**Desktop three-axis glue dispensing robot for hire**

**Who and why**
- A rental firm supplies small assembly shops that still lay beads of reactive hot-melt glue by hand.
- Hires last a few weeks. Every unit meets new operators, dripped glue and frequent moves.

**Goals**
- 300 sets a year.
- Lay a bead anywhere over 180 mm across and 200 mm fore and aft, on work 5 to 80 mm high.
- Carry 10 kg of work and fixture, and a 5 kg tool.
- Move at 500 mm/s level and 100 mm/s vertically. Reach full level speed within 50 mm.
- Return to a point within 0.05 mm.
- Hold glue at 110 °C and warm the next cartridge. At most 5 mm of needle may be unheated.

**Hard use**
- Running into the end of travel at full speed and load does no damage.
- The tool must not drop when power fails or the emergency stop is hit.
- The emergency stop takes a 150 N blow.
- Dripped glue stays off the guides.

**Must fit**
- 30 ml cartridges: 25.7 mm outside, 22.6 mm inside, Luer-lock outlet.
- Customers' fixtures: M4 holes on a 20 mm grid.
- The firm's teaching pendants: DE-9 plug, RS-232.
- 230 V through IEC C14 inlets, 480 W in all. Air at 6 bar through 6 mm tube.
- A bench space 1,000 mm wide and 600 mm deep, under a shelf at 700 mm.

**Limits**
- The complete set weighs at most 40 kg.
- Earth path from heated metal below 0.1 ohm.

**Cost**
- At most 2,500 US dollars to build a set, bought parts included.

## Design

## What the loads ask for

Full level speed within 50 mm means 0.5² / (2 × 0.05) = 2.5 m/s². I allow about 1.5 kg for the table, 4 kg for the cross carriage with the vertical housing, and 1.8 kg for slide and head. With payload, 11.5 kg moves fore and aft (Y), 10.8 kg across (X) and 6.8 kg vertically (Z).

The glue adds a load of its own. Air at 6 bar on a 22.6 mm bore pushes the head's lid up with 0.6 × 401 = 241 N.

## Moving the work or the bridge

| Layout | At the brief's limits | Verdict |
|---|---|---|
| Fixed bridge, moving table | 11.5 kg moves in Y; the table sweeps 395 mm | chosen |
| Moving bridge | about 18 kg moves in Y, and both legs must be driven in step | heavier, dearer |
| Arm held at one end | bends 16 times as far as the same beam supported at both ends (L³/3 against L³/48) | too limp |

The table's sweep stays within the base, but work 200 mm deep reaches 46 mm past the nose.

Heat and air controls go into a separate box beside the robot. Inside the base they would compete with three drivers and a 200 W supply. A separate box can also be swapped alone when a hire unit fails.

## One belt drive, used three times

A ball screw of 10 mm lead would turn at 3,000 rpm for 500 mm/s, where a stepper has little torque left. A 20-tooth pulley of 3 mm pitch gives 60 mm a turn, so the motor runs at 500 rpm. The cost limit also favours belts. All axes share the tensioner, idler, clamp and NEMA 23 motor size, without gearboxes or encoders.

| Axis | Force needed | Motor gives, at 0.6 N m, rounded down |
|---|---|---|
| Y | 11.5 × 2.5 = 29 N | 0.6 / 0.00955 = 62 N |
| X | 10.8 × 2.5 = 27 N | 62 N |
| Z | 67 N weight + 7 N at 1 m/s² = 74 N | 0.6 / 0.00716 = 83 N |

Z uses 15 teeth; with 20 it would have 62 N and could not lift its load. Its motor carries a spring-applied 1 N m brake, which holds 140 N against 67 N.

Miniature 15 mm rails guide all three axes; one on each lies against a milled shoulder. Y has two rails and four blocks. X and Z have one rail and two blocks each, which saves cost and width. Rubber buffers 7 mm thick meet each carriage at both ends.

## A bridge that does not sway

The beam is a 360 mm extrusion, 100 mm high and 105 mm deep. Its 8 mm web alone has I = 8 × 100³ / 12 = 667,000 mm⁴. Under 106 N at mid-span it sags 0.002 mm. The chamber behind the web takes the motor and stiffens the beam against twist.

The uprights are 25 mm thick, with four cells. If each takes half of the 62 N thrust over 277 mm of free height, they sway about 0.008 mm. Dowels set the bridge square. The second pin of each pair stands in a slot, so the pins' spacing cannot bind.

## Keeping glue off the rails

A 120 mm wide cover hides the Y rails. The 8 mm saddle leaves through an 11 mm slit under the cover's edge, with 1.5 mm free above and below. Two cheeks outside the cover lift the table over it. The X and Z rails stand behind front covers in the same way.

On a flat deck, a pool of glue could creep into the slit. A gutter 6 mm wide and 3 mm deep therefore runs beside the cover's edge, over the deck's screw boss. It holds 6 × 3 × 393 = 7,074 mm³, about 7 ml. The nose's 3 mm wall closes its front end, so it is no deeper. A like gutter along the outer edge lets one section serve both decks.

## The hot end

The cartridge sits in an aluminium barrel with a 150 W coil. A wave spring presses it into a cone. A brass nozzle cap carries heat down the needle and leaves 3 mm bare. A phenolic ring separates barrel from collar, and a PTFE jacket hangs clear as a guard. Two M4 cross bolts hold the lid against 241 N of air and 40 N of spring. The preheater has its own 50 W coil. With 100 W the rated loads would come to 475 W, and the supplies' losses would exceed the last 5 W. Core, coil, cup, cartridge and glue take about 270 J/K, so warming by 90 K needs 270 × 90 / 50 = 486 s, about 8 minutes before heat losses.

## Materials and processes at 300 sets

| Pieces | Material | Process | What it asks of the shape |
|---|---|---|---|
| Base sides, decks, nose, Y bed, uprights, beam, Z housing, covers, box sides and rails | 6063-T6 | extruded, then milled or drilled | constant section; screw bosses run full length |
| Saddle, carriage, slider, cheeks, table plate, fence, tensioners, clamps, head mount, ring, collar and lid | 6061-T6 | milled from plate | reachable from two faces, side holes in a jig |
| Front and rear members, nose caps | 6061-T6 | laser-cut, drilled | flat |
| Most panels, hatches, table base | 5052-H32 | laser-cut | flat |
| Floor | galvanised DX51D | laser-cut | flat |
| Chain bracket | S355 | laser-cut, bent | one-thickness bend radius |
| Vanes, pressure plates | 304 | laser-cut; vanes bent | thin, no coating |
| Barrel, idlers; sleeves; nozzle cap | 6061-T6; 303; brass C360 | turned | round |
| Jackets; insulator | PTFE; phenolic | turned | round, notched for leads |

Fourteen extruded pieces come from eleven dies, because left and right hands and the X and Z covers share sections. Milling the beam from solid would start with 10 kg of billet.

Motors, rails, belts, drag chain, supplies, drivers, temperature controllers, valve and switches are bought.

## Cables, air and the stop

X and Z cables climb inside the left upright into the beam. The Z cables continue through a 15 × 30 mm drag chain. Each contact of the stop button feeds one of two relays in series, which cut the drivers. The stop also applies the Z brake and shuts the glue valve. Each heater's earth core ends under its own screw on bare aluminium.

Air passes a regulator and a 3/2 valve to the head. When shut, the valve joins the cartridge to a vacuum ejector, which limits dripping.

## Assembly and service

1. Build the Y drive on the bench, then add members, decks, sides, cover and table.
2. Build and cable the bridge on the bench, lower it over the base and pin it.
3. Plug in the electronics while the floor lies beside the base, then fit floor, nose and rear panel.
4. Fit the head, then wire the box from above.

The idler enters loose in the belt's loop, so a belt change never stretches the belt over a flange. The X and Z motors come out through rear hatches, the Y motor from below once the floor is off.

## Check against the brief

| Target | Verdict |
|---|---|
| 180 × 200 mm field | met: 210 mm across, 230 mm forward of the fence |
| Work 5 to 80 mm high | met: the needle reaches down to 2.6 mm above the plate; 97 mm passes under the Z housing |
| 10 kg and 5 kg; 500 and 100 mm/s | level: forces suffice on paper; to be tested. Vertical: missed, as Z gives 83 N for a load of 74 N and should give 2 × 74 = 148 N |
| Full level speed in 50 mm | 29 N needed of 62 N; to be tested |
| 0.05 mm return | one microstep is 60 / 6,400 = 0.009 mm; belt and joints to be tested |
| Glue at 110 °C, next cartridge warmed | to be tested |
| Bare needle at most 5 mm | met: 3 mm, or 3.9 mm with the needle seated low |
| End-of-travel crash | 11.5 kg at 0.5 m/s is 1.4 J; buffers to be tested |
| Tool held without power | brake 140 N against 67 N; to be tested |
| 150 N on the stop | to be tested: about 36 MPa in the 3 mm wall at the hole, but the bought button and the console's end screws take the blow too |
| Drips off the guides | met for drips from above, as the 120 mm cover spans the rails' 97 mm; a pool on the deck must first fill a gutter of 7 ml, to be tested; a whole spilled cartridge can still reach them |
| Cartridge, M4 grid, DE-9, C14, 6 mm air | met: 26 mm bore for the 25.7 mm cartridge, 22.4 mm plug with O-ring for its 22.6 mm, 12 mm bore for the 11 mm Luer collar; 7 × 8 M4 holes 20 mm apart; DE-9 socket on RS-232; a C14 inlet on robot and box; 6 mm union |
| 480 W | loads rated 200 + 25 + 150 + 50 = 425 W; with the supplies taken as 85 % efficient, they lose 225 / 0.85 − 225 = 40 W at full output, which leaves 15 W for the temperature controllers; real draw to be measured |
| Bench space | met: about 430 mm for the robot with its chain loop and 346 mm for the box, together 776 of 1,000 mm; 476 mm deep, or 516 mm with 200 mm of work fully forward, which leaves 84 of 600 mm for the rear plugs; chain loop about 590 of 700 mm high |
| 40 kg | estimated 33 kg; to be weighed |
| Earth below 0.1 ohm | 1.4 m × 0.039 + 0.015 = 0.07 ohm; to be tested |
| 300 sets, 2,500 dollars | not costed: parts and labour have to be priced before release; served by shared drives, belts, extrusions and single rails |

Weak spots, all still open:
- Z has only 12 % of force in hand, before friction. A stall under power could drop the tool, so Z needs a stronger brake motor: the usual twice the load asks 2 × 74 × 0.00716 = 1.06 N m running, and room for a longer motor, through its hatch and in front of the drag chain, has to be worked out.
- The single X rail takes 49 N × 177 mm = 8.7 N m of roll from a 5 kg tool at the needle, and the housing and head add to it. The total has to be checked against the guide blocks' rated moment, and the needle's sag worked out.
- The perforated plate is 130 mm deep, so deeper work overhangs it at the front. The rental firm has yet to say whether its customers' fixtures can bridge that; if not, the plate must be lengthened.
- A gutter holds 7 ml, but a cartridge holds 30 ml. If one empties onto a deck, glue could still creep into the saddle's slit. How far glue runs along a gutter before it sets is to be tested. Each deck also needs a rimmed drip tray outside the cheeks, which isn't in the model yet.
- At its lowest, the needle passes only 1 mm over the fence, or 0.1 mm if it seats low. The motion card's lowest Z position must be set 2 mm higher, which still brings the needle to 4.6 mm above the plate.

The model below still has the weaker Z motor, which holds up its release.

design.py (build123d, millimetres) builds the pieces and their assembly, and ends with product, the parts list, where each made piece names the folder of its shop programs. Its other words: bodies: what moves as one, the first standing still; joins: how the copies of a body hold; joints: a tree, each at 0 in the pose drawn; stops: copies that meet at the end of a range; loops: pins that close a linkage; couples: gears, screws, belts and cables; cables: drawn only; order: each copy with the way it comes from, and how far; show: about six seconds of the product at work; yearly: how many are made in a year; spec: the ratings, loads, sizes and flows of such a product; drives: what moves each axis; tools: tool points with their payload. Part 1 of 5:

FILE: design.py
"""Benchtop three-axis hot-melt dispensing robot with its dispenser box."""

import math
from collections import defaultdict, namedtuple
from contextlib import contextmanager

from build123d import *


# ---------------------------------------------------------------- sizes

# Stock sheet and plate
SHIM, SHEET, PANEL, THIN_PLATE, CAP_PLATE, TABLE_PLATE, MID_PLATE, THICK_PLATE = 0.91, 1.52, 1.9, 3.04, 4.76, 6.35, 7.94, 9.53

# Metric screws
PITCH = {3: 0.5, 4: 0.7, 5: 0.8, 6: 1.0, 16: 1.5}
CLEARANCE = {3: 3.4, 4: 4.5, 5: 5.5, 6: 6.6}
COUNTERBORE = {3: 6, 4: 8, 5: 9.5, 6: 11}
CAP_HEAD = {3: 5.5, 4: 7, 5: 8.5, 6: 10}
HEX_KEY = {3: 2.5, 4: 3, 5: 4, 6: 5}
WASHER_T, LOCK_WASHER_T = 0.8, 0.5
LEAD_IN = 0.5  # chamfer at the mouth of a seat
EDGE_BREAK = 0.3  # on cut edges that a hand or a cable meets
DOWEL_D, DOWEL_L, DOWEL_OUT, DOWEL_PRESS, DOWEL_SLIP = 4, 12, 4, 3.98, 4.02  # ISO 2338 pins
DOWEL_SLOT, DOWEL_LEAD_IN = 2, 0.3  # a pin's room along its slot, and the chamfer at the mouth

# Base: lengths run back from the nose's seam, heights rise from the base's underside
FOOT_H = 15
BASE_W, BASE_L, BASE_H, BASE_FRONT = 360, 393, 105, -183
SIDE_W, SIDE_WALL, SIDE_RIB, SIDE_RIBS = 27, 3, 10, (25, 80)  # walls and ribs
SIDE_X = BASE_W / 2 - SIDE_W
T_SLOT_X, LEDGE_W, LEDGE_Z = 11, 12, 2
FOOT_X, FOOT_Y, FOOT_WEB = 11, (45, 348), 5
DECK_W, DECK_T, DECK_PORT_X, DECK_PORT_Z = 95, 2.5, 39.5, -9
GUTTER_W, GUTTER_DEPTH = 6, 3  # no deeper than the nose's wall, which closes the front end
DECK_X = SIDE_X - DECK_W / 2
NOSE_TOP, NOSE_SLOPE, NOSE_CHIN, NOSE_STEP, NOSE_WALL = 19, 38, 33, 15, 3
NOSE_D = NOSE_TOP + NOSE_SLOPE
NOSE_W = BASE_W - 2 * CAP_PLATE
NOSE_OUTLINE = [(0, BASE_H), (-NOSE_TOP, BASE_H), (-NOSE_D, BASE_H - NOSE_SLOPE), (-NOSE_D, NOSE_CHIN), (NOSE_STEP - NOSE_D, NOSE_CHIN), (NOSE_STEP - NOSE_D, 0), (0, 0)]
NOSE_PORTS = [(-17.5, 98.5), (-51, 39)]
NOSE_TIES, NOSE_EARTH_AT = [(-THICK_PLATE / 2, 13), (-THICK_PLATE / 2, 65)], (100, -25)
BUTTON_X, STOP_X, BUTTON_DOWN = (-6, 44, 94), 144, 30
ROCKER_X, PENDANT_X, SWITCH_Z = 137, -131, 16
ROCKER_CUT, INLET_CUT = (28.5, 22), (27.5, 32)  # 31 x 25 rocker; IEC 60320 C14 inlet with fuse
PENDANT_CUT, PENDANT_SCREWS = (19, 11), 25  # D-sub DE-9
CUT_R, CUT_RELIEF, CUT_RELIEF_IN = 1.25, 2, 0.5  # corners of milled cut-outs are drilled out for square bodies
MEMBER_WINDOW, FRONT_ARCH = (-135, 135, 12, 71), (304, 64)
MAINS_CLIP_Y, MAINS_CABLE_D, MAINS_CLIP_H, MAINS_CLIP_REACH = (90, 205, 320), 6, 4.5, 9
REAR_PANEL, REAR_SCREWS = (-150, 150, 3, 77), [(x, z) for x in (-142, 142) for z in (15, 68)]
FAN_AT, FAN_SIZE, FAN_PITCH, FAN_T = (90, 41), 50, 40, 15
INLET_AT, TRIGGER_AT, PANEL_EARTH_AT = (-110, 45), (-55, 50), (-82, 55)
FLOOR_SCREWS = (20, 196, 373)
SUPPLY_AT, SUPPLY_PITCH = (82, 210), (150, 50)
SUPPLY_SCREW_IN, BOX_SUPPLY_SCREW_IN = 4, 2  # the most that a screw may enter each case, under its live board
DRIVER_X, DRIVER_Y, DRIVER_PITCH = -102, (68, 196, 322), 112
FILTER_AT, FILTER_PITCH, EARTH_AT, EARTH_BAR_AT = (70, 348), 54, (60, 381), (116, 354)
EARTH_BAR, EARTH_BAR_PITCH, EARTH_WAYS, EARTH_WAY_PITCH = (60, 7, 9), 50, 6, 6.5
CARD_AT, CARD_SIZE, CARD_T, CARD_POST = (40, 53), (170, 90), 1.6, 10
CARD_HOLES = [(x, y) for x in (-80, 0, 80) for y in (-40, 40)]
CARD_PLUGS = {"supply": (64, 38), "drives": (47.5, 38), "fan": (30, 39), "trigger": (15, 39), "brake": (-13, 39), "Y step": (-30, 39), "X step": (-47, 39), "Z step": (-64, 39),
              "Y home": (-78, 22), "X home": (-78, 8), "Z home": (-78, -6), "pendant": (-62, -39), "buttons": (-20, -39), "stop": (60, -39)}
XH_PITCH, NV_PITCH, MICRO_FIT_PITCH = 2.5, 5, 3  # the card's JST XH, JST NV and Molex Micro-Fit plugs

# Drive of one axis: u along the travel toward the motor, v across, w out from the motor's flange
WEB, SEAT, SHOULDER, RAIL_V, PAD = 8, 12, 1.5, -36, (-10, 9)
RAIL_W, RAIL_H, RAIL_PITCH, RAIL_SINK, RAIL_OVERRUN, GUIDE_H = 15, 10, 40, 4.5, 5, 16  # miniature profile rail 15
BLOCK_L, BLOCK_W, BLOCK_HOLES, BLOCK_U = 42, 32, (20, 25), 24
CARRIAGE_L, CARRIAGE_T, CARRIAGE_RIB, CARRIAGE_SINK = 2 * BLOCK_U + BLOCK_L, 8, 8, 3.5
CARRIAGE_W = SEAT + GUIDE_H
CARRIAGE_TOP = CARRIAGE_W + CARRIAGE_T
RIB_TOP = CARRIAGE_TOP + CARRIAGE_RIB
MOTOR_S, MOTOR_L, MOTOR_PITCH, MOTOR_PILOT, MOTOR_FLANGE, SHAFT_D, SHAFT_L = 56.4, 56, 47.14, 38.1, 5, 8, 21  # NEMA 23
BRAKE_D, BRAKE_L, BRAKE_SOCKET_V = 56, 29, -12
PILOT_BORE, LEAD_HOLE_U, SENSOR_HOLE = 38.2, -49, 6.5
BELT_TOP, PULLEY_SCREW_W = 25, 5.5
BELT_LAND, BELT_BACK, TOOTH_H, GROOVE_D, GROOVE_SUNK = 0.127, 0.25, 0.37, 0.7, 0.08  # in pitches
IDLER_D, IDLER_FLANGE, IDLER_L, IDLER_W = 21, 25, 18, 8.5
IDLER_NOTCH_D, IDLER_NOTCH_DEPTH = 20, 4
BEARING_BORE, BEARING_D, BEARING_T, BEARING_SEAT, IDLER_BORE = 5, 16, 5, 15.99, 13  # ball bearing 625
SLEEVE_D, SPACER_D, SPACER_BORE = 10, 8, 5.1
TENSIONER, TENSIONER_T, TENSIONER_SCREWS, TAKE_UP = (-18, 36, -8, 8), 10, (19, 29), 3
CLAMP, CLAMP_GAP, CLAMP_SCREWS, CLAMP_SET_U = (-15, 15, -8, 8.5), 4.6, [(-10, -5), (10, -5)], (-7, 7)
BUFFER_T, END_STOP_L, END_STOP_W, END_STOP_H, END_STOP_SINK = 7, 12, 24, CARRIAGE_TOP - SEAT, 6.5
SENSOR_U, SENSOR_PITCH, SENSOR_EAR = 38, 19, 3
VANE_L, VANE_FOOT, VANE_H, VANE_HOLES = 14, 10, 12.5, [(-3.5, -6.5), (3.5, -6.5)]
WINDOW_U, WINDOW_V, WINDOW_R = -62, 29.2, 5  # leaves 31 in front of the motor's socket, for plug and fingers
HATCH, HATCH_CABLE_U = (-64.5, 31, -40, 40), -50
HATCH_SCREWS = [(u, v) for v in (-35.5, 35.5) for u in (7, -27, -59)]

# Y axis and table
Y_MID, Y_MOTOR_X, Y_FLANGE_Z, Y_BED_W = 10, 5, 93.5, 112
Y_BED_U = (BASE_FRONT - Y_MID, BASE_FRONT + BASE_L - Y_MID)
Y_RAIL_X = Y_MOTOR_X - RAIL_V
Y_COVER_W, Y_COVER_H, Y_COVER_T, Y_SKIRT, Y_COVER_PORT = 120, 27, 3, 16, (55.5, -5)
Y_RIB_BANDS, Y_RIB_PITCH, Y_POST_SCREW, Y_POST_FEET = (-49, -16.5, 16.5, 49), 2.4, (45, 6), 20
CHEEK_X, CHEEK_T, CHEEK_H, CHEEK_U, CHEEK_SCREWS = 67, 12, 26.5, (-98, 42), (-30, 22)
TABLE_W, TABLE_U, TABLE_SCREWS = 200, (-106, 49), (-71, 7)
FIXTURE_W, FIXTURE_L, GRID, GRID_COUNT = 170, 130, 20, (7, 8)
FIXTURE_U = TABLE_U[0] + FIXTURE_L / 2
FENCE_L = TABLE_U[1] - TABLE_U[0] - FIXTURE_L
FENCE_U = TABLE_U[1] - FENCE_L / 2
TABLE_GRIP = 2.15  # metal under the heads of the table's screws

# Bridge
BRIDGE_Y, BRIDGE_D, BRIDGE_TOP = 80, 105, 465
UPRIGHT_W, UPRIGHT_Z, UPRIGHT_WALL = 25, 23, 4
UPRIGHT_L = BRIDGE_TOP - THIN_PLATE - UPRIGHT_Z
UPRIGHT_CELLS, UPRIGHT_PORTS = [(4, 33), (37, 51), (55, 84), (88, 101)], (5, 83)
DUCT_Y, DUCT_Z, DUCT_D, DUCT_RELIEF = 67, (67, 448), 20, 25  # cable way through the left upright
BRIDGE_DOWELS, DOWEL_ACCESS = [(70, SIDE_RIBS[0]), (18, SIDE_RIBS[1])], 6
END_COVER_H, END_COVER_SCREWS = 100, (81, 40)
X_FLANGE_Y, X_MOTOR_Z, BEAM_H = 118, 407, 100
BEAM_V = (X_MOTOR_Z - BRIDGE_TOP, X_MOTOR_Z - BRIDGE_TOP + BEAM_H)
BEAM_W = (X_FLANGE_Y - BRIDGE_Y - BRIDGE_D, X_FLANGE_Y - BRIDGE_Y)
BEAM_WALL, BEAM_FLOOR, BEAM_BOSS = 5, 4, 12
BEAM_PORTS = [(v, w) for v in (-49, 35.5) for w in (-6, -56.5)]
BEAM_DOWELS, DOWEL_BOSS = [(-36, 8), (37, -34)], 9
COVER_W, COVER_FLAT, COVER_T, COVER_EDGE, COVER_GROOVES, COVER_SCREWS = 77, 60, 4, 2, 4.7, 30
X_COVER_V, X_COVER_SCREW_U = -5, 199
X_ARMS, X_ARM_SCREWS, X_ARM_DOWEL = (-48.5, 38.5), (-7, 7, 21), -24

# Z axis
X_POSE = 46
Z_MID, Z_MOTOR_X, Z_FLANGE_Y = 416, -8, 15
Z_SIZE, Z_U, Z_WALL, Z_BACK_WALL, Z_LIP, Z_CAP_T = 96, (-145, 145), 3, 5, 27, 8
Z_BACK = Z_FLANGE_Y - X_FLANGE_Y + RIB_TOP
Z_FRONT = Z_BACK + Z_SIZE
Z_PORTS = [(Z_MOTOR_X + v, w) for v in (-43, 43) for w in (4, -15, -50.5)]
SLIDER_L, SLIDER_RIB = 116, 12
Z_PLATE_W, Z_PLATE_U, Z_PLATE_T, Z_PLATE_SCREWS, Z_PLATE_SINK = 108, (-121, 64), 8, (33, 93), 5.2
TOOL_PITCH, TOOL_ROWS, SPARE_ROW = 74, (-113, -96, -79), -21
SLIDER_DOWELS = [(side * Z_PLATE_SCREWS[0], Z_PLATE_SCREWS[1] / 2) for side in (-1, 1)]
TOOL_DOWELS = [(TOOL_ROWS[0], 12), (TOOL_ROWS[2], -12)]

# Drag chain
LINK_PITCH, LINK_H, LINK_W, LINK_INSIDE, LINK_SWING = 20, 22, 40, (15, 30), 30
CHAIN_Y, CHAIN_START, CHAIN_END, CHAIN_TURN = 130, -143, (X_POSE + 49, 565), 188
LYING_LINKS, ROLLING_LINKS = 9, 14
CHAIN_FOOT_SCREWS, CHAIN_DROP, CHAIN_HEAD_SCREWS = [(-21, -15.5), (-21, 15.5)], (-13, 7.5), (-28, -20)
CABLE_HOLE, TIE_PITCH, FOOT_TIE, HEAD_TIE = 14, 12, (-5.5, -7.5), (15.5, 0)
BRACKET_W, BRACKET_FOOT, BRACKET_STEP, BRACKET_TOP, BRACKET_LIP = 28, 495, 550, 579.5, 556
BRACKET_RELIEF = (8, 25)  # width and reach of the cut that clears the brake

# Heated head: heights rise from the jacket's lower end
HEAD_Z = 204
JACKET_D, JACKET_L, JACKET_TIP, JACKET_CONE = 55, 112, 35, 12
JACKET_BORE, JACKET_STEP, JACKET_WELL, JACKET_FLOOR, JACKET_HOLE, DIMPLE_D, DIMPLE_DEPTH = 46, 12, 38, 6.5, 24, 5.1, 1.4
JACKET_TOP = JACKET_L - 0.5  # room to grow under the collar
RING_S, RING_CHAMFER, RING_Z, RING_H, RING_BORE, RING_SCREW_X = 66, 15, 78, 18, 55.5, 24
LEAD_D, LEAD_NOTCH, LEAD_TURN, GLAND_THREAD = 8, 10, 20, 16
P_CLIP_R, P_CLIP_REACH, P_CLIP_T = 34, 10, 0.8
BARREL_D, BARREL_Z, BARREL_FLANGE, BARREL_FLANGE_T, BARREL_BORE, BARREL_FLOOR = 36, 8, 42, 12, 26, 16
BARREL_TOP, BARREL_SCREWS = 107, [(x, y) for x in (-14.5, 14.5) for y in (-10, 10)]
CONE_D, CONE_RISE = 25, 0.3  # the cartridge's seat, a cone of 118 degrees
NOSE_THREAD, NOSE_PITCH, NOSE_END, NOSE_BORE, NOSE_RELIEF, NOSE_RELIEF_W = 16, 1, 0, 12, 14.6, 2  # takes a Luer-lock collar, ISO 80369-7
NOZZLE_D, NOZZLE_FLATS, NOZZLE_FLATS_TOP, NOZZLE_CONE, NOZZLE_END, NOZZLE_TIP = 22, 19, 1, -5, -13, 7
NOZZLE_THREAD_L, NOZZLE_BORES, NOZZLE_HOLE = 9, [(NOSE_THREAD - NOSE_PITCH, 11), (9, 17)], 1.5  # the needle's hub has room wherever its Luer cone seats
HEATER_BORE, HEATER_D, HEATER_L, HEATER_TOP, HEATER_SHOULDER = 35.92, 41, 54, 66.3, 39
PROBE_Z, PROBE_D, PROBE_DEPTH = 72, 2, 3.5
TAG_D, TAG_HOLE, TAG_T, TAG_REACH, CRIMP_D, CRIMP_L = 8, 4.3, 0.8, 12, 3.2, 5  # the heaters' earth tags, DIN 46234 4-1
CRIMP_Z = LOCK_WASHER_T + CRIMP_D / 2
BARREL_EARTH, EARTH_THREAD, INSULATOR_GAP = ((-6, 16.5), 10), 8, 22  # the tag's screw and heading, its thread's length, its room
MOUNT_W, MOUNT_Z, MOUNT_T, MOUNT_SINK = 86, (62, 114), 6, 3
TONGUE_W, TONGUE_R, TONGUE_SCREW_X = 36, 7, 10  # the collar's seat on the mount
COLLAR_T, LUG_W, LUG_Y, LUG_H, COLLAR_SINK = 12, 23, 15.5, 27, 3.5
LID_W, LID_L, LID_T, LID_Z, LID_BOLT_Y, LID_BOLT_Z = 44, 54, 19, 129, 20.5, 134
PLUG_D, PLUG_L, PLUG_STEM, PLUG_PRESS, PLUG_GROOVE, PLUG_GROOVE_W, PLUG_GROOVE_Z, AIR_WAY = 22.4, 14, 12, 0.04, 19.2, 2.6, -10, 4.2
WAVE_BORE, WAVE_D, WAVE_T, WAVE_H = 23, 27.6, 0.3, 1.4  # wave spring at its working height, where it gives 40 N
CARTRIDGE_D, CARTRIDGE_BORE, CARTRIDGE_TOP, NEEDLE_TIP = 25.7, 22.6, LID_Z - WAVE_H, -16  # 30 ml cartridge
LUER_CONE, LUER_LUGS, LUER_ROOT, LUER_COLLAR, LUER_Z = 4, 7.8, 8, 11, 2.5  # Luer lock, ISO 80369-7

# Dispenser box
BOX_AT, BOX_YAW = (-459, 24), 1.5
BOX_W, BOX_H, BOX_SIDE_L, BOX_CHAMFER = 330, 120, 222, 6
CORNER_W, CORNER_T, CORNER_WALL, CORNER_ARM = 35, 24, 17, 14
BOX_RAIL_L = BOX_W - 2 * CORNER_W
REBATE, REBATE_EDGE, BOX_SCREW_IN, BOX_SCREW_Y, HANDLE_SCREW_Y, RAIL_PORT, RAIL_SCREW_SINK, FRAME_SINK = 4, 5.5, 10, 20, 40, 9.5, 12, 4.2
BOX_WALL, BOX_FLANGE, GROOVE, GROOVE_DEPTH = 2.5, 4.8, (-3.2, -1.4), 4
BOX_FOOT, STRAP_PITCH = (-19, 90), 160
HANDLE_D, HANDLE_H, HANDLE_WINDOW, HANDLE_FOOT_T, HANDLE_FOOT_D = 38, 100, (-33, 33, 6.5, 29), 12, 20
DIN_CUT = 45  # IEC 61554, 48 x 48
CONTROLLER_AT, TIMER_AT, LAMP_AT, START_AT = [(-112, 19), (-52, 19)], (7, 19), [(56, 34), (87, 34)], (125, 31)
GAUGE_AT, REGULATOR_AT, OUTLET_AT, EJECTOR_AT, TOGGLE_AT = (121, -19), (61, -23), (11, -24), (-23, -25), (-130, -39)
MAINS_SWITCH, COUNTER, HEAT_SWITCH = ((-127, -23), (26, 12)), ((-92, -23), (26, 11)), ((-55, -23), (19.2, 13))
BOX_INLET_AT, HEATER_SOCKET_AT, BOX_TRIGGER_AT, AIR_INLET_AT = (115, 0), [(55, 15), (15, 15)], (-35, 15), (-110, 15)
FRONT_EARTH_AT, REAR_EARTH_AT, TOP_EARTH_AT, STUD_FLANGE = (95, 10), (85, 32), (105, 30), 1
RELAY_AT, RELAY_PITCH = [(-90, 10), (-90, 65)], 47.6
BOX_SUPPLY_AT, BOX_SUPPLY_PITCH, BOX_EARTH_AT, BOX_EARTH_BAR_AT = (0, 60), 55, (-45, 98), (85, 60)
VALVE_AT, VALVE_HOLES = (40, -15), [(-17.5, 9), (17.5, 9)]

# Preheater
PREHEATER_AT, PREHEATER_YAW, PREHEATER_BLOCK, PREHEATER_FLOOR = (41, -31), 12, (60, 72, 34), 6
CUP_D, CUP_SEAT, CUP_L, CUP_BORE, CUP_FLOOR = 48, 48.4, 51, 42, 4
CUP_NOTCH, CUP_NOTCH_R, CUP_NOTCH_H, GLAND_Z = (-4, 4, 14, 32), 3.5, 7, 11  # way out for the heater's cores
PREHEATER_FIXING, CORE_SCREW_TURN = (23, 7), 15
CORE_FLANGE_T, CORE_DEPTH, CORE_HEATER_L = 8, 42, 46.7
BOND_X, BOND_Y, BOND_HOLE, BOND_REACH = -10, -11, 6, 17  # the earth wire from core to block: its hole, and how far its screws lie from it
CORE_EARTHS, BLOCK_EARTH = [((8, 5.5), 125), ((BOND_X, BOND_Y + BOND_REACH), -90)], ((BOND_X, BOND_Y - BOND_REACH), 90)  # each tag's screw and heading
TAG_SLOT_W, CUP_SLOTS, BLOCK_SLOT, BLOCK_SLOT_DEPTH = 9, (TAG_REACH, BOND_REACH), BOND_REACH, 4.5  # room for the tags
NEEDLE_CASE_AT, NEEDLE_CASE_YAW = (84, -128), 39


class Drive(namedtuple("Drive", "name bed mover at travel pose motor slot pulley teeth pitch belt_w sensor_v rails first_hole length")):
    """One belt axis. pose, motor and slot are measured along u from the middle of the travel; length is the carriage's."""

    @property
    def rail_l(self):
        return self.travel + CARRIAGE_L + 2 * RAIL_OVERRUN

    @property
    def rail_holes(self):
        return list(range(self.first_hole, self.rail_l // 2, RAIL_PITCH))

    @property
    def end_stops(self):
        return [(end * ((self.travel + self.length + END_STOP_L) / 2 + BUFFER_T), RAIL_V + (END_STOP_W - RAIL_W) / 2) for end in (-1, 1)]

    @property
    def sensor(self):
        return self.travel / 2 + SENSOR_U, self.sensor_v

    @property
    def pulley_r(self):
        return self.teeth * self.pitch / math.tau

    @property
    def idler_r(self):
        return IDLER_D / 2 + (BELT_LAND + TOOTH_H) * self.pitch

    @property
    def idler_v(self):
        return self.pulley_r - self.idler_r

    @property
    def skew(self):
        return 2 * math.atan(-self.idler_v / (self.motor - self.slot))

    @property
    def wrap(self):
        return self.idler_r * (math.pi + self.skew) + self.pulley_r * (math.pi - self.skew)

    @property
    def belt_teeth(self):
        return round((2 * (self.motor - self.slot) + self.wrap) / self.pitch)

    @property
    def span(self):
        return (self.belt_teeth * self.pitch - self.wrap) / 2

    @property
    def carriage(self):
        return self.at * Pos(self.pose, 0)


def frame(origin, x_dir, z_dir):
    return Location(Plane(origin, x_dir=x_dir, z_dir=z_dir))


UP, DOWN, LEFT, RIGHT, FORE, AFT = (0, 0, 1), (0, 0, -1), (-1, 0, 0), (1, 0, 0), (0, -1, 0), (0, 1, 0)
Y_DRIVE = Drive("Y", "frame", "table", frame((Y_MOTOR_X, Y_MID, Y_FLANGE_Z), AFT, UP),
                travel=240, pose=118, motor=164, slot=-171, pulley="Pulley 3 mm", teeth=20, pitch=3, belt_w=15,
                sensor_v=22.5, rails=(RAIL_V, Y_MOTOR_X + Y_RAIL_X), first_hole=-140, length=CARRIAGE_L)
X_DRIVE = Drive("X", "frame", "x carriage", frame((0, X_FLANGE_Y, X_MOTOR_Z), LEFT, FORE),
                travel=210, pose=-X_POSE, motor=149, slot=-157, pulley="Pulley 3 mm", teeth=20, pitch=3, belt_w=15,
                sensor_v=22.5, rails=(RAIL_V,), first_hole=-140, length=CARRIAGE_L)
Z_DRIVE = Drive("Z", "x carriage", "z slide", frame((X_POSE + Z_MOTOR_X, Z_FLANGE_Y, Z_MID), UP, FORE),
                travel=100, pose=-30, motor=114, slot=-122, pulley="Pulley 15 teeth", teeth=15, pitch=3, belt_w=15,
                sensor_v=30, rails=(RAIL_V,), first_hole=-80, length=SLIDER_L)
DRIVES = (Y_DRIVE, X_DRIVE, Z_DRIVE)

# ---------------------------------------------------------------- features

CUT = Mode.SUBTRACT
HANGING = (Align.CENTER, Align.CENTER, Align.MAX)
Holes = namedtuple("Holes", "at d depth through tap thread head sink cone ream", defaults=(0, 0, 0, 0, 0, False))


def on(side, level, spots):
    """Places on the face that looks toward side; the z of each points out of the metal."""
    k = "XYZ".index(side[1])
    normal = [(1 if side[0] == "+" else -1) * (i == k) for i in range(3)]
    return [Location(Plane((*spot[:k], level, *spot[k:]), z_dir=normal)) for spot in spots]


def grid(pitch, count=(2, 2), centre=(0, 0)):
    return [(centre[0] + (i - (count[0] - 1) / 2) * pitch[0], centre[1] + (j - (count[1] - 1) / 2) * pitch[1]) for i in range(count[0]) for j in range(count[1])]


def shifted(spots, by):
    return [(x + by[0], y + by[1]) for x, y in spots]


def both(x, y):
    return [(-x, y), (x, y)]


def tag_seat(side, level, spot, heading):
    """The place of a tag on a level face: z points out of the metal, and x along the tag."""
    return Pos(*spot, level) * Rot(0, 0, heading) * Rot(0 if side == "+Z" else 180, 0, 0)


def tag_slot(spot, heading, length):
    """The outline of a slot that runs from a tag's screw along the tag."""
    with BuildSketch() as slot:
        with Locations(tag_seat("+Z", 0, spot, heading) * Pos(length / 2, 0)):
            SlotCenterToCenter(length, TAG_SLOT_W)
    return slot.sketch


def plain(at, d, thickness):
    return Holes(at, d, thickness, True)


def deburred(at, d, thickness):
    return Holes(at, d, thickness, True, cone=d + 2 * EDGE_BREAK)


def reamed(at, d, thickness):
    return Holes(at, d, thickness, True, cone=d + 2 * DOWEL_LEAD_IN, ream=True)


def dowel_seats(at, d=DOWEL_PRESS, depth=DOWEL_L - DOWEL_OUT + 2):
    return Holes(at, d, depth, False, cone=d + 2 * DOWEL_LEAD_IN, ream=True)


def clearance(at, m, thickness):
    return plain(at, CLEARANCE[m], thickness)


def counterbored(at, m, thickness, sink):
    return Holes(at, CLEARANCE[m], thickness, True, head=COUNTERBORE[m], sink=sink)


def countersunk(at, m, thickness):
    return Holes(at, CLEARANCE[m], thickness, True, cone=2.24 * m)


def tapped(at, m, thread, through=0):
    """Blind holes are drilled three pitches past the thread."""
    return Holes(at, m - PITCH[m], through or thread + 3 * PITCH[m], bool(through), tap=m, thread=thread)


def drill(table):
    for holes in table.values():
        with Locations(*holes.at):
            Cylinder(holes.d / 2, holes.depth, align=HANGING, mode=CUT)
            if holes.tap:
                Cylinder(holes.tap / 2, holes.thread, align=HANGING, mode=CUT)
            if holes.head:
                Cylinder(holes.head / 2, holes.sink, align=HANGING, mode=CUT)
            if holes.cone:
                Cone(0, holes.cone / 2, holes.cone / 2, align=HANGING, mode=CUT)
            if not holes.through:
                with Locations((0, 0, -holes.depth)):
                    Cone(0, holes.d / 2, 0.3 * holes.d, align=HANGING, mode=CUT)


def area(x0, x1, y0, y1, r=0, mode=Mode.ADD):
    with Locations(((x0 + x1) / 2, (y0 + y1) / 2)):
        if r:
            RectangleRounded(abs(x1 - x0), abs(y1 - y0), r, mode=mode)
        else:
            Rectangle(abs(x1 - x0), abs(y1 - y0), mode=mode)


def block(length, width, z0, z1, at=(0, 0), mode=Mode.ADD):
    with Locations((*at, (z0 + z1) / 2)):
        Box(length, width, z1 - z0, mode=mode)


def rod(d, z0, z1, at=(0, 0), mode=Mode.ADD):
    with Locations((*at, (z0 + z1) / 2)):
        Cylinder(d / 2, z1 - z0, mode=mode)


def hexagon(across, z0, z1, mode=Mode.ADD):
    with BuildSketch(Plane.XY.offset(z0)) as outline:
        RegularPolygon(across / 2, 6, major_radius=False)
    extrude(outline.sketch, amount=z1 - z0, mode=mode)


def spin(profile, mode=Mode.ADD):
    """Revolves a profile of (diameter, height) about z."""
    with BuildSketch(Plane.XZ) as half:
        Polygon([(d / 2, z) for d, z in profile], align=None)
    revolve(half.sketch, Axis.Z, mode=mode)


def folded(path, thickness):
    """Section of a strip along a square-cornered middle line, bent at an inner radius of one thickness."""
    points = [Vector(p) for p in path]
    ways = [(b - a).normalized() for a, b in zip(points, points[1:])]
    lefts = [Vector(-way.Y, way.X) * thickness / 2 for way in ways]
    mitres = [lefts[0], *(a + b for a, b in zip(lefts, lefts[1:])), lefts[-1]]
    with BuildSketch(Plane.YZ) as section:
        Polygon([p - m for p, m in zip(points, mitres)] + [p + m for p, m in zip(points, mitres)][::-1], align=None)
        for point, mitre, a, b in zip(points[1:], mitres[1:], ways, ways[1:]):
            inward = mitre * a.cross(b).Z
            fillet(section.vertices().sort_by_distance(point + inward)[0], thickness)
            fillet(section.vertices().sort_by_distance(point - inward)[0], 2 * thickness)
    return section.sketch


# ---------------------------------------------------------------- base


def side_section(hand):
    with BuildSketch(Plane.XZ) as section:
        area(0, hand * SIDE_W, 0, BASE_H, 0.8)
        area(-hand * LEDGE_W, 0, LEDGE_Z, LEDGE_Z + 5)  # ledge for the floor
        levels = [6, *(z + s * SIDE_RIB / 2 for z in SIDE_RIBS for s in (-1, 1)), BASE_H - 8]
        for z0, z1 in zip(levels[::2], levels[1::2]):
            area(hand * SIDE_WALL, hand * (SIDE_W - SIDE_WALL), z0, z1, 2, CUT)
        with Locations((hand * T_SLOT_X, BASE_H)):
            area(-2.5, 2.5, -2, 0, mode=CUT)
            area(-4.5, 4.5, -5.5, -2, 0.5, CUT)
    return section.sketch


def side_holes(hand):
    outside, bridge = "+X" if hand > 0 else "-X", BRIDGE_Y - BASE_FRONT
    ends = [(hand * SIDE_W / 2, z) for z in SIDE_RIBS]
    holes = {
        "front end": tapped(on("-Y", 0, ends), 5, 12),
        "rear end": tapped(on("+Y", BASE_L, ends), 5, 12),
        "upright": tapped(on(outside, hand * SIDE_W, [(bridge + BEAM_W[1] - w, z) for _, w in BEAM_PORTS[:2] for z in SIDE_RIBS]), 6, 14),
        "dowels": dowel_seats(on(outside, hand * SIDE_W, shifted(BRIDGE_DOWELS, (bridge, 0)))),
        "feet": tapped(on("-Z", 0, [(hand * FOOT_X, y) for y in FOOT_Y]), 5, 6, 6),
        "floor": tapped(on("-Z", LEDGE_Z, [(-hand * LEDGE_W / 2, y) for y in FLOOR_SCREWS]), 4, 5, 5),
    }
    if hand < 0:
        holes["cable way"] = Holes(on(outside, -SIDE_W, [(bridge + DUCT_Y, DUCT_Z[0] - FOOT_H)]), DUCT_D, SIDE_W, True, head=DUCT_RELIEF, sink=SIDE_WALL + 1)
    else:
        holes["cable clips"] = tapped(on("-X", 0, [(y, SIDE_RIBS[0]) for y in MAINS_CLIP_Y]), 3, 8)
    return holes


def make_side_member(hand):
    with BuildPart() as side:
        extrude(side_section(hand), amount=BASE_L, dir=AFT)
        drill(side_holes(hand))
    return side.part


def deck_section():
    with BuildSketch(Plane.XZ) as section:
        area(-DECK_W / 2, DECK_W / 2, -DECK_T, 0, 0.5)
        with Locations(both(DECK_PORT_X, 0)):
            area(-5, 5, DECK_PORT_Z - 4.5, 0, 2)  # screw bosses
            area(-GUTTER_W / 2, GUTTER_W / 2, -GUTTER_DEPTH, GUTTER_DEPTH, 1, CUT)  # gutters keep a pool of glue from the saddle's slit
        with Locations(both(28, 0)), GridLocations(Y_RIB_PITCH, 0, 6, 1):
            Rectangle(1.2, 0.6, mode=CUT)
    return section.sketch


def deck_holes():
    ports = both(DECK_PORT_X, DECK_PORT_Z)
    return {"front end": tapped(on("-Y", 0, ports), 4, 12), "rear end": tapped(on("+Y", BASE_L, ports), 4, 12)}


def make_deck():
    with BuildPart() as deck:
        extrude(deck_section(), amount=BASE_L, dir=AFT)
        drill(deck_holes())
    return deck.part


def member_holes():
    return {
        "sides": clearance(on("+Z", THICK_PLATE, [p for z in SIDE_RIBS for p in both(SIDE_X + SIDE_W / 2, z)]), 5, THICK_PLATE),
        "bed": clearance(on("+Z", THICK_PLATE, both(Y_RAIL_X, Y_FLANGE_Z - FOOT_H + SEAT / 2)), 5, THICK_PLATE),
        "bed dowel": reamed(on("-Z", 0, [(0, Y_FLANGE_Z - FOOT_H + WEB / 2)]), DOWEL_SLIP, THICK_PLATE),
        "decks": clearance(on("+Z", THICK_PLATE, [p for x in (-DECK_PORT_X, DECK_PORT_X) for p in both(DECK_X + x, BASE_H + DECK_PORT_Z)]), 4, THICK_PLATE),
    }


def front_member_holes():
    jack = (Y_MOTOR_X - Y_DRIVE.idler_v, Y_FLANGE_Z - FOOT_H - TENSIONER_T / 2)
    return member_holes() | {
        "jack screw": clearance(on("+Z", THICK_PLATE, [jack]), 4, THICK_PLATE),
        "left end": tapped(on("-X", -NOSE_W / 2, [(z, -y) for y, z in NOSE_TIES]), 4, 9),
        "right end": tapped(on("+X", NOSE_W / 2, [(z, -y) for y, z in NOSE_TIES]), 4, 9),
    }


def make_front_member():
    with BuildPart() as member:
        with BuildSketch():
            area(-NOSE_W / 2, NOSE_W / 2, NOSE_WALL + 0.5, BASE_H - NOSE_WALL - 0.5, 1)
            RectangleRounded(FRONT_ARCH[0], 2 * FRONT_ARCH[1], 6, mode=CUT)  # clears the mains switch's receptacles, and lets a hand reach the card
        extrude(amount=THICK_PLATE)
        drill(front_member_holes())
    return member.part


def rear_member_holes():
    return member_holes() | {"panel": tapped(on("+Z", THICK_PLATE, REAR_SCREWS), 4, THICK_PLATE, THICK_PLATE)}


def make_rear_member():
    with BuildPart() as member:
        with BuildSketch():
            area(-BASE_W / 2, BASE_W / 2, 0, BASE_H, 1)
            area(*MEMBER_WINDOW, 6, CUT)
        extrude(amount=THICK_PLATE)
        drill(rear_member_holes())
    return member.part


def nose_section():
    with BuildSketch(Plane.YZ) as section:
        outline = Polygon(NOSE_OUTLINE, align=None)
        offset(outline, -NOSE_WALL, kind=Kind.INTERSECTION, mode=CUT)
        area(-2 * NOSE_WALL, 0, NOSE_WALL, BASE_H - NOSE_WALL, mode=CUT)
        fillet([v for v in section.vertices() if v.X < -1], 1)
        with Locations(NOSE_PORTS):
            Circle(4.5)
    return section.sketch


def on_slope(xs):
    down = BUTTON_DOWN * math.sqrt(0.5)
    return [frame((x, -NOSE_TOP - down, BASE_H - down), RIGHT, (0, -1, 1)) for x in xs]


def on_chin(x):
    return frame((x, NOSE_STEP - NOSE_D, SWITCH_Z), RIGHT, FORE)


CHIN_CUTS = ((ROCKER_X, ROCKER_CUT), (PENDANT_X, PENDANT_CUT))


def nose_holes():
    corners = grid([side - 2 * CUT_RELIEF_IN for side in ROCKER_CUT])
    return {
        "switch corners": plain([on_chin(ROCKER_X) * Pos(corner) for corner in corners], CUT_RELIEF, NOSE_WALL),
        "buttons": plain(on_slope(BUTTON_X), 19.5, NOSE_WALL),
        "stop": plain(on_slope([STOP_X]), 16.5, NOSE_WALL),
        "earth": clearance(on("-Z", 0, [NOSE_EARTH_AT]), 4, NOSE_WALL),
        "pendant socket": tapped([on_chin(PENDANT_X + s * PENDANT_SCREWS / 2) for s in (-1, 1)], 3, NOSE_WALL, NOSE_WALL),
        "left end": tapped(on("-X", -NOSE_W / 2, NOSE_PORTS), 4, 9),
        "right end": tapped(on("+X", NOSE_W / 2, NOSE_PORTS), 4, 9),
    }


def make_nose():
    with BuildPart() as nose:
        extrude(nose_section(), amount=NOSE_W / 2, both=True)
        for x, size in CHIN_CUTS:
            with BuildSketch(Plane(on_chin(x))):
                RectangleRounded(*size, CUT_R)
            extrude(amount=-NOSE_WALL, mode=CUT)
        drill(nose_holes())
    return nose.part


def nose_cap_holes():
    return {"screws": clearance(on("+Z", CAP_PLATE, NOSE_PORTS + NOSE_TIES), 4, CAP_PLATE)}


def make_nose_cap():
    with BuildPart() as cap:
        with BuildSketch() as outline:
            Polygon(NOSE_OUTLINE, align=None)
            fillet(outline.vertices(), 1)
        extrude(amount=CAP_PLATE)
        drill(nose_cap_holes())
    return cap.part


def floor_holes():
    drivers = [p for y in DRIVER_Y for p in grid((0, DRIVER_PITCH), (1, 2), (DRIVER_X, y))]
    return {
        "ledges": clearance(on("-Z", 0, [p for y in FLOOR_SCREWS for p in both(SIDE_X - LEDGE_W / 2, y)]), 4, SHEET),
        "supply": clearance(on("-Z", 0, grid(SUPPLY_PITCH[::-1], centre=SUPPLY_AT)), 4, SHEET),
        "earth": clearance(on("-Z", 0, [EARTH_AT]), 4, SHEET),
        "earth bar": clearance(on("-Z", 0, grid((0, EARTH_BAR_PITCH), (1, 2), EARTH_BAR_AT)), 4, SHEET),
        "clinch nuts": plain(on("-Z", 0, drivers + grid((FILTER_PITCH, 0), (2, 1), FILTER_AT)), 5.4, SHEET),
        "standoffs": plain(on("-Z", 0, shifted(CARD_HOLES, CARD_AT)), 4.2, SHEET),
    }


def make_floor():
    with BuildPart() as floor:
        with BuildSketch():
            area(0.5 - SIDE_X, SIDE_X - 0.5, 0.5, BASE_L - 0.5, 2)
            with Locations((-20, 190)), GridLocations(0, 10, 1, 14):
                SlotOverall(50, 4, mode=CUT)  # air inlet
            with Locations([p for y in FOOT_Y for p in both(SIDE_X + FOOT_X, y)]):
                Circle(16.5, mode=CUT)  # it comes off past the feet
        extrude(amount=SHEET)
        drill(floor_holes())
    return floor.part


def rear_panel_holes():
    return {
        "screws": clearance(on("+Z", SHEET, REAR_SCREWS), 4, SHEET),
        "fan": clearance(on("+Z", SHEET, grid((FAN_PITCH, FAN_PITCH), centre=FAN_AT)), 4, SHEET),
        "earth": clearance(on("+Z", SHEET, [PANEL_EARTH_AT]), 4, SHEET),
        "trigger socket": plain(on("+Z", SHEET, [TRIGGER_AT]), 12.2, SHEET),  # GX12
    }


def make_rear_panel():
    with BuildPart() as panel:
        with BuildSketch():
            area(*REAR_PANEL, 3)
            with Locations(INLET_AT):
                Rectangle(*INLET_CUT, mode=CUT)
            for k, length in enumerate((26, 38, 44, 46, 44, 38, 26), -3):
                with Locations((FAN_AT[0], FAN_AT[1] + 6 * k)):
                    SlotOverall(length, 4, mode=CUT)  # air outlet
        extrude(amount=SHEET)
        drill(rear_panel_holes())
    return panel.part


def make_motion_card():
    with BuildPart() as card:
        with BuildSketch():
            Rectangle(*CARD_SIZE)
            with Locations(CARD_HOLES):
                Circle(1.6, mode=CUT)
        extrude(amount=CARD_T)
    return card.part


# ---------------------------------------------------------------- pieces that the three drives share


def pads(drive):
    """Each rail's pad across v, and the part of it that is milled down to the seat."""
    return [((v + PAD[0], v + PAD[1]), (v - RAIL_W / 2 if v == RAIL_V else v + PAD[0], v + PAD[1])) for v in drive.rails]


def take_up_slots(drive):
    """From u, to u and width of the slots for the idler's sleeve and its locking screws."""
    return [(drive.slot - TAKE_UP, drive.slot + TAKE_UP, SLEEVE_D + 0.2),
            (drive.slot + TENSIONER_SCREWS[0] - TAKE_UP, drive.slot + TENSIONER_SCREWS[1] + TAKE_UP, CLEARANCE[4])]


def bed_holes(drive):
    return {
        "rail": tapped(on("+Z", SEAT, [(u, v) for v in drive.rails for u in drive.rail_holes]), 3, 8, SEAT),
        "end stops": tapped(on("+Z", SEAT, drive.end_stops), 5, 9, SEAT),
        "motor": tapped(on("+Z", WEB, grid((MOTOR_PITCH, MOTOR_PITCH), centre=(drive.motor, 0))), 4, WEB, WEB),
        "sensor": tapped(on("+Z", WEB, grid((SENSOR_PITCH, 0), (2, 1), drive.sensor)), 3, WEB, WEB),
        "sensor lead": plain(on("+Z", WEB, [(drive.motor + LEAD_HOLE_U, drive.sensor_v)]), SENSOR_HOLE, WEB),
    }


def mill_bed(drive, ends):
    for _, (v0, v1) in pads(drive):
        block(ends[1] - ends[0], v1 - v0, SEAT, SEAT + SHOULDER, (sum(ends) / 2, (v0 + v1) / 2), CUT)
    with BuildSketch() as openings:
        with Locations((drive.motor, 0)):
            Circle(PILOT_BORE / 2)
        for u0, u1, width in take_up_slots(drive):
            with Locations(((u0 + u1) / 2, drive.idler_v)):
                SlotCenterToCenter(u1 - u0, width)
    extrude(openings.sketch, amount=WEB, mode=CUT)


def mill_window(drive, back, wall):
    with BuildSketch(Plane.XY.offset(back)) as window:
        area(drive.motor + WINDOW_U, drive.motor + 2 * HATCH[1], -WINDOW_V, WINDOW_V, WINDOW_R)
    extrude(window.sketch, amount=wall, mode=CUT)


def carriage_holes(drive):
    blocks = [p for v in drive.rails for u in (-BLOCK_U, BLOCK_U) for p in grid(BLOCK_HOLES, centre=(u, v))]
    at_rib = [p for p in blocks if drive is not Y_DRIVE and p[1] < RAIL_V]
    holes = {
        "blocks": counterbored(on("+Z", CARRIAGE_TOP, [p for p in blocks if p not in at_rib]), 3, CARRIAGE_T, CARRIAGE_SINK),
        "belt clamp": counterbored(on("+Z", CARRIAGE_TOP, shifted(CLAMP_SCREWS, (0, drive.pulley_r))), 3, CARRIAGE_T, CARRIAGE_SINK),
        "vane": tapped(on("+Z", CARRIAGE_TOP, shifted(VANE_HOLES, (SENSOR_U, drive.sensor_v))), 3, CARRIAGE_T, CARRIAGE_T),
    }
    if at_rib:
        holes["blocks at the rib"] = counterbored(on("+Z", RIB_TOP, at_rib), 3, RIB_TOP - CARRIAGE_W, CARRIAGE_RIB + CARRIAGE_SINK)
    return holes


def mill_idler_notch(drive):
    """Clears the idler's screw when the buffer is squeezed."""
    rod(IDLER_NOTCH_D, CARRIAGE_W, CARRIAGE_TOP, (IDLER_NOTCH_DEPTH - (CARRIAGE_L + IDLER_NOTCH_D) / 2, drive.idler_v), CUT)


def tensioner_holes():
    return {
        "axle": tapped(on("+Z", 0, [(0, 0)]), 5, TENSIONER_T, TENSIONER_T),
        "locking screws": tapped(on("+Z", 0, [(u, 0) for u in TENSIONER_SCREWS]), 4, TENSIONER_T, TENSIONER_T),
        "jack screw": tapped(on("-X", TENSIONER[0], [(0, -TENSIONER_T / 2)]), 4, 10),
    }


def make_tensioner():
    with BuildPart() as tensioner:
        with BuildSketch():
            area(*TENSIONER, 2)
        extrude(amount=-TENSIONER_T)
        drill(tensioner_holes())
    return tensioner.part


def make_idler_sleeve():
    """The axle screw clamps it, both inner rings and their spacer into one post; its step touches the inner ring only."""
    with BuildPart() as sleeve:
        spin([(SPACER_BORE, 0), (SLEEVE_D, 0), (SLEEVE_D, WEB), (SPACER_D, WEB), (SPACER_D, IDLER_W), (SPACER_BORE, IDLER_W)])
    return sleeve.part


def make_idler():
    with BuildPart() as idler:
        spin([(IDLER_BORE, 0), (IDLER_FLANGE, 0), (IDLER_FLANGE, 1), (IDLER_D, 1), (IDLER_D, IDLER_L - 1), (IDLER_FLANGE, IDLER_L - 1), (IDLER_FLANGE, IDLER_L), (IDLER_BORE, IDLER_L)])
        for face, inward in ((0, 1), (IDLER_L, -1)):
            spin([(0, face), (BEARING_SEAT + 0.8, face), (BEARING_SEAT, face + 0.4 * inward), (BEARING_SEAT, face + BEARING_T * inward), (0, face + BEARING_T * inward)], CUT)
    return idler.part


def end_stop_holes():
    return {"screw": counterbored(on("+Z", END_STOP_H, [(0, 0)]), 5, END_STOP_H, END_STOP_SINK)}


def make_end_stop():
    """Holds a buffer in the way of the carriage's plate, above the rail; the rail's shoulder keeps it from turning."""
    with BuildPart() as stop:
        with BuildSketch():
            RectangleRounded(END_STOP_L, END_STOP_W, 0.5)
        extrude(amount=END_STOP_H)
        drill(end_stop_holes())
    return stop.part


def clamp_foot(drive):
    return BELT_TOP - drive.belt_w - 0.5


def clamp_grooves(drive):
    count = 2 * int((CLAMP[1] - 2) / drive.pitch) + 1
    return grid((drive.pitch, 0), (count, 1), (0, -(BELT_LAND + GROOVE_SUNK) * drive.pitch))


def clamp_holes(drive):
    return {
        "teeth": Holes(on("-Z", clamp_foot(drive), clamp_grooves(drive)), GROOVE_D * drive.pitch, BELT_TOP - clamp_foot(drive), False),
        "carriage": tapped(on("+Z", CARRIAGE_W, CLAMP_SCREWS), 3, 8.5),
        "set screws": tapped(on("+Y", CLAMP[3], [(u, BELT_TOP - drive.belt_w / 2) for u in CLAMP_SET_U]), 3, CLAMP[3] - CLAMP_GAP, CLAMP[3] - CLAMP_GAP),
    }


def make_belt_clamp(drive):
    with BuildPart() as clamp:
        with BuildSketch(Plane.XY.offset(clamp_foot(drive))):
            area(*CLAMP, 1)
        extrude(amount=CARRIAGE_W - clamp_foot(drive))
        with BuildSketch(Plane.XY.offset(clamp_foot(drive))):
            area(*CLAMP[:2], -BELT_LAND * drive.pitch, CLAMP_GAP)
        extrude(amount=BELT_TOP - clamp_foot(drive), mode=CUT)
        drill(clamp_holes(drive))
    return clamp.part


def make_pressure_plate(drive):
    with BuildPart() as plate:
        with BuildSketch():
            area(*CLAMP[:2], 0, drive.belt_w, 1)
        extrude(amount=THIN_PLATE)
    return plate.part


VANE_PATH = [(-VANE_FOOT, -SHIM / 2), (0, -SHIM / 2), (0, -VANE_H)]


def vane_holes():
    return {"screws": clearance(on("-Z", -SHIM, VANE_HOLES), 3, SHIM)}


def make_vane():
    with BuildPart() as vane:
        extrude(folded(VANE_PATH, SHIM), amount=VANE_L / 2, both=True)
        drill(vane_holes())
    return vane.part


def hatch_holes():
    return {"screws": clearance(on("-Z", 0, HATCH_SCREWS), 3, SHEET)}

def make_motor_hatch(brake=False):
    with BuildPart() as hatch:
        with BuildSketch():
            area(*HATCH, 3)
            if brake:
                Circle(BRAKE_D / 2 + 0.5, mode=CUT)
                with Locations((HATCH_CABLE_U, 0)):
                    Circle(DUCT_D / 2, mode=CUT)
        extrude(amount=SHEET)
        drill(hatch_holes())
    return hatch.part


# ---------------------------------------------------------------- Y axis and table


def y_bed_section():
    with BuildSketch(Plane.YZ) as section:
        area(Y_MOTOR_X - Y_BED_W / 2, Y_MOTOR_X + Y_BED_W / 2, 0, WEB, 1)
        for pad, _ in pads(Y_DRIVE):
            area(*pad, WEB, SEAT + SHOULDER)
    return section.sketch


def y_bed_holes():
    ends = [(v, SEAT / 2) for v in Y_DRIVE.rails]
    posts = grid((BASE_L - MID_PLATE, 2 * Y_POST_FEET), centre=(sum(Y_BED_U) / 2, Y_MOTOR_X))
    return bed_holes(Y_DRIVE) | {
        "posts": counterbored(on("-Z", 0, posts), 3, WEB, 3.5),
        "front end": tapped(on("-X", Y_BED_U[0], ends), 5, 8),
        "rear end": tapped(on("+X", Y_BED_U[1], ends), 5, 8),
        "dowels": dowel_seats([at for side, u in zip(("-X", "+X"), Y_BED_U) for at in on(side, u, [(Y_MOTOR_X, WEB / 2)])]),
    }


def make_y_bed():
    with BuildPart() as bed:
        extrude(Pos(Y_BED_U[0], 0) * y_bed_section(), amount=BASE_L, dir=RIGHT)
        mill_bed(Y_DRIVE, Y_BED_U)
        drill(y_bed_holes())
    return bed.part


Y_POST_H = FOOT_H + BASE_H - Y_FLANGE_Z - WEB + Y_POST_SCREW[1]


def y_post_holes():
    return {
        "end plate": tapped(on("+Z", MID_PLATE, both(Y_POST_SCREW[0], Y_POST_H)), 4, MID_PLATE, MID_PLATE),
        "feet": tapped(on("-Y", 0, both(Y_POST_FEET, MID_PLATE / 2)), 3, 9),
    }


def make_y_post():
    with BuildPart() as post:
        with BuildSketch() as outline:
            area(-Y_POST_FEET - 7, Y_POST_FEET + 7, 0, Y_POST_H)
            area(-Y_POST_SCREW[0] - 7, Y_POST_SCREW[0] + 7, Y_POST_H - 7, Y_POST_H + 7)
            fillet(outline.vertices(), 2)
        extrude(amount=MID_PLATE)
        drill(y_post_holes())
    return post.part


def y_cover_section():
    with BuildSketch(Plane.XZ) as section:
        area(-Y_COVER_W / 2, Y_COVER_W / 2, -Y_SKIRT, 0, 1)
        area(Y_COVER_T - Y_COVER_W / 2, Y_COVER_W / 2 - Y_COVER_T, -Y_SKIRT, -Y_COVER_T, mode=CUT)
        with Locations(both(*Y_COVER_PORT)):
            RectangleRounded(7, 7, 1.4)
        with Locations([(x, 0) for x in Y_RIB_BANDS]), GridLocations(Y_RIB_PITCH, 0, 6, 1):
            Rectangle(1.2, 0.8, mode=CUT)
    return section.sketch


def y_cover_holes():
    return {"front end": tapped(on("-Y", 0, both(*Y_COVER_PORT)), 3, 8), "rear end": tapped(on("+Y", BASE_L, both(*Y_COVER_PORT)), 3, 8)}


def make_y_cover():
    with BuildPart() as cover:
        extrude(y_cover_section(), amount=BASE_L, dir=AFT)
        drill(y_cover_holes())
    return cover.part


def y_end_plate_holes():
    return {
        "cover": clearance(on("+Z", PANEL, both(Y_COVER_PORT[0], Y_COVER_H + Y_COVER_PORT[1])), 3, PANEL),
        "post": clearance(on("+Z", PANEL, both(*Y_POST_SCREW)), 4, PANEL),
    }


def make_y_end_plate():
    with BuildPart() as plate:
        with BuildSketch():
            area(-Y_COVER_W / 2, Y_COVER_W / 2, 0.2, Y_COVER_H, 1)
        extrude(amount=PANEL)
        drill(y_end_plate_holes())
    return plate.part


def saddle_holes():
    cheeks = [(u, Y_MOTOR_X + v) for u in CHEEK_SCREWS for v in (-CHEEK_X, CHEEK_X)]
    return carriage_holes(Y_DRIVE) | {"cheeks": tapped(on("+Z", CARRIAGE_TOP, cheeks), 4, CARRIAGE_T, CARRIAGE_T)}


def make_saddle():
    with BuildPart() as saddle:
        with BuildSketch(Plane.XY.offset(CARRIAGE_W)), Locations((0, Y_MOTOR_X)):
            RectangleRounded(CARRIAGE_L, 2 * CHEEK_X + CHEEK_T, 2)
        extrude(amount=CARRIAGE_T)
        mill_idler_notch(Y_DRIVE)
        drill(saddle_holes())
    return saddle.part


def cheek_holes():
    return {
        "saddle": counterbored(on("+Z", CHEEK_H, [(u, 0) for u in CHEEK_SCREWS]), 4, CHEEK_H, 13.5),
        "table": tapped(on("+Z", CHEEK_H, [(u, 0) for u in (*TABLE_SCREWS, FENCE_U)]), 4, 9),
    }


def make_cheek():
    with BuildPart() as cheek:
        with BuildSketch():
            area(*CHEEK_U, -CHEEK_T / 2, CHEEK_T / 2, 1)
        extrude(amount=CHEEK_H)
        drill(cheek_holes())
    return cheek.part


def over_cheeks(us):
    return [(u, v) for u in us for v in (-CHEEK_X, CHEEK_X)]


def make_table_base():
    with BuildPart() as table:
        with BuildSketch():
            area(*TABLE_U, -TABLE_W / 2, TABLE_W / 2, 1.5)
            with Locations(over_cheeks((*TABLE_SCREWS, FENCE_U))):
                Circle(CLEARANCE[4] / 2, mode=CUT)
        extrude(amount=THIN_PLATE)
    return table.part


def table_plate_holes():
    return {
        "grid": tapped(on("+Z", TABLE_PLATE, grid((GRID, GRID), GRID_COUNT, (FIXTURE_U, 0))), 4, TABLE_PLATE, TABLE_PLATE),
        "cheeks": counterbored(on("+Z", TABLE_PLATE, over_cheeks(TABLE_SCREWS)), 4, TABLE_PLATE, TABLE_PLATE - TABLE_GRIP),
    }


def make_table_plate():
    with BuildPart() as plate:
        with BuildSketch(), Locations((FIXTURE_U, 0)):
            RectangleRounded(FIXTURE_L, FIXTURE_W, 1)
        extrude(amount=TABLE_PLATE)
        drill(table_plate_holes())
    return plate.part


def fence_holes():
    return {"cheeks": counterbored(on("+Z", MID_PLATE, over_cheeks([0])), 4, MID_PLATE, MID_PLATE - TABLE_GRIP)}


def make_fence():
    with BuildPart() as fence:
        with BuildSketch():
            RectangleRounded(FENCE_L, TABLE_W, 1.5)
        extrude(amount=MID_PLATE)
        drill(fence_holes())
    return fence.part


# ---------------------------------------------------------------- bridge


def upright_section():
    with BuildSketch() as section:
        area(-UPRIGHT_W / 2, UPRIGHT_W / 2, 0, BRIDGE_D, 1)
        for y0, y1 in UPRIGHT_CELLS:
            area(UPRIGHT_WALL - UPRIGHT_W / 2, UPRIGHT_W / 2 - UPRIGHT_WALL, y0, y1, 0.8, CUT)
        with Locations([(0, y) for y in UPRIGHT_PORTS]):
            Circle(4)
    return section.sketch


UPRIGHT_DOWELS = [shifted(BRIDGE_DOWELS, (0, FOOT_H - UPRIGHT_Z)), [(BEAM_W[1] - w, X_MOTOR_Z - v - UPRIGHT_Z) for v, w in BEAM_DOWELS]]


def dowel_slots(hand):
    """The first pin of a pair stands in a reamed hole; the second stands in a slot that points at the first, and only sets the angle."""
    return [frame((-hand * UPRIGHT_W / 2, *second), Vector(0, *second) - Vector(0, *first), (-hand, 0, 0)) for first, second in UPRIGHT_DOWELS]


def upright_holes(hand):
    outer, inner = ("+X", "-X")[::hand]
    heights = [FOOT_H + z for z in SIDE_RIBS] + [X_MOTOR_Z - v for v, _ in BEAM_PORTS[::2]]
    bolts = [(BEAM_W[1] - w, z - UPRIGHT_Z) for z in heights for _, w in BEAM_PORTS[:2]]
    jack = [(BEAM_W[1] + TENSIONER_T / 2, X_MOTOR_Z - X_DRIVE.idler_v - UPRIGHT_Z)]
    cover = grid((0, COVER_SCREWS), (1, 2), (hand * (X_COVER_SCREW_U - (BASE_W + UPRIGHT_W) / 2), X_MOTOR_Z - X_COVER_V - UPRIGHT_Z))
    face = hand * UPRIGHT_W / 2
    holes = {
        "dowels": reamed(on(inner, -face, [first for first, _ in UPRIGHT_DOWELS]), DOWEL_SLIP, UPRIGHT_WALL),
        "dowel access": deburred(on(outer, face, UPRIGHT_DOWELS[0]), DOWEL_ACCESS, UPRIGHT_WALL),
        "bolts": clearance(on(inner, -face, bolts), 6, UPRIGHT_WALL),
        "bolt access": deburred(on(outer, face, bolts), COUNTERBORE[6], UPRIGHT_WALL),
        "end cover": tapped(on(outer, face, grid(END_COVER_SCREWS, centre=(BRIDGE_D / 2, UPRIGHT_L - END_COVER_H / 2))), 3, UPRIGHT_WALL, UPRIGHT_WALL),
        "X cover": tapped(on("-Y", 0, cover), 4, UPRIGHT_WALL, UPRIGHT_WALL),
        "upper cap": tapped(on("+Z", UPRIGHT_L, [(0, y) for y in UPRIGHT_PORTS]), 3, 8),
        "lower cap": tapped(on("-Z", 0, [(0, y) for y in UPRIGHT_PORTS]), 3, 8),
    }
    if hand < 0:
        return holes | {"cable ways": plain(on(inner, -face, [(DUCT_Y, z - UPRIGHT_Z) for z in DUCT_Z]), DUCT_D, UPRIGHT_WALL)}
    return holes | {"jack screw": clearance(on(inner, -face, jack), 4, UPRIGHT_WALL), "jack access": plain(on(outer, face, jack), COUNTERBORE[4], UPRIGHT_WALL)}


def make_upright(hand):
    with BuildPart() as upright:
        extrude(upright_section(), amount=UPRIGHT_L)
        for at in dowel_slots(hand):
            with BuildSketch(Plane(at)):
                SlotCenterToCenter(DOWEL_SLOT, DOWEL_SLIP)
            extrude(amount=-UPRIGHT_WALL, mode=CUT)
            chamfer(upright.edges().sort_by_distance(at.position)[:4], DOWEL_LEAD_IN)
        drill(upright_holes(hand))
    return upright.part


def upright_cap_holes():
    return {"screws": countersunk(on("+Z", THIN_PLATE, [(0, y) for y in UPRIGHT_PORTS]), 3, THIN_PLATE)}


def make_upright_cap():
    with BuildPart() as cap:
        with BuildSketch():
            area(-UPRIGHT_W / 2, UPRIGHT_W / 2, 0, BRIDGE_D, 1)
        extrude(amount=THIN_PLATE)
        drill(upright_cap_holes())
    return cap.part


def end_cover_holes():
    return {"screws": clearance(on("+Z", SHEET, grid(END_COVER_SCREWS)), 3, SHEET)}


def make_beam_end_cover():
    with BuildPart() as cover:
        with BuildSketch():
            RectangleRounded(BRIDGE_D - 2, END_COVER_H, 2)
        extrude(amount=SHEET)
        drill(end_cover_holes())
    return cover.part
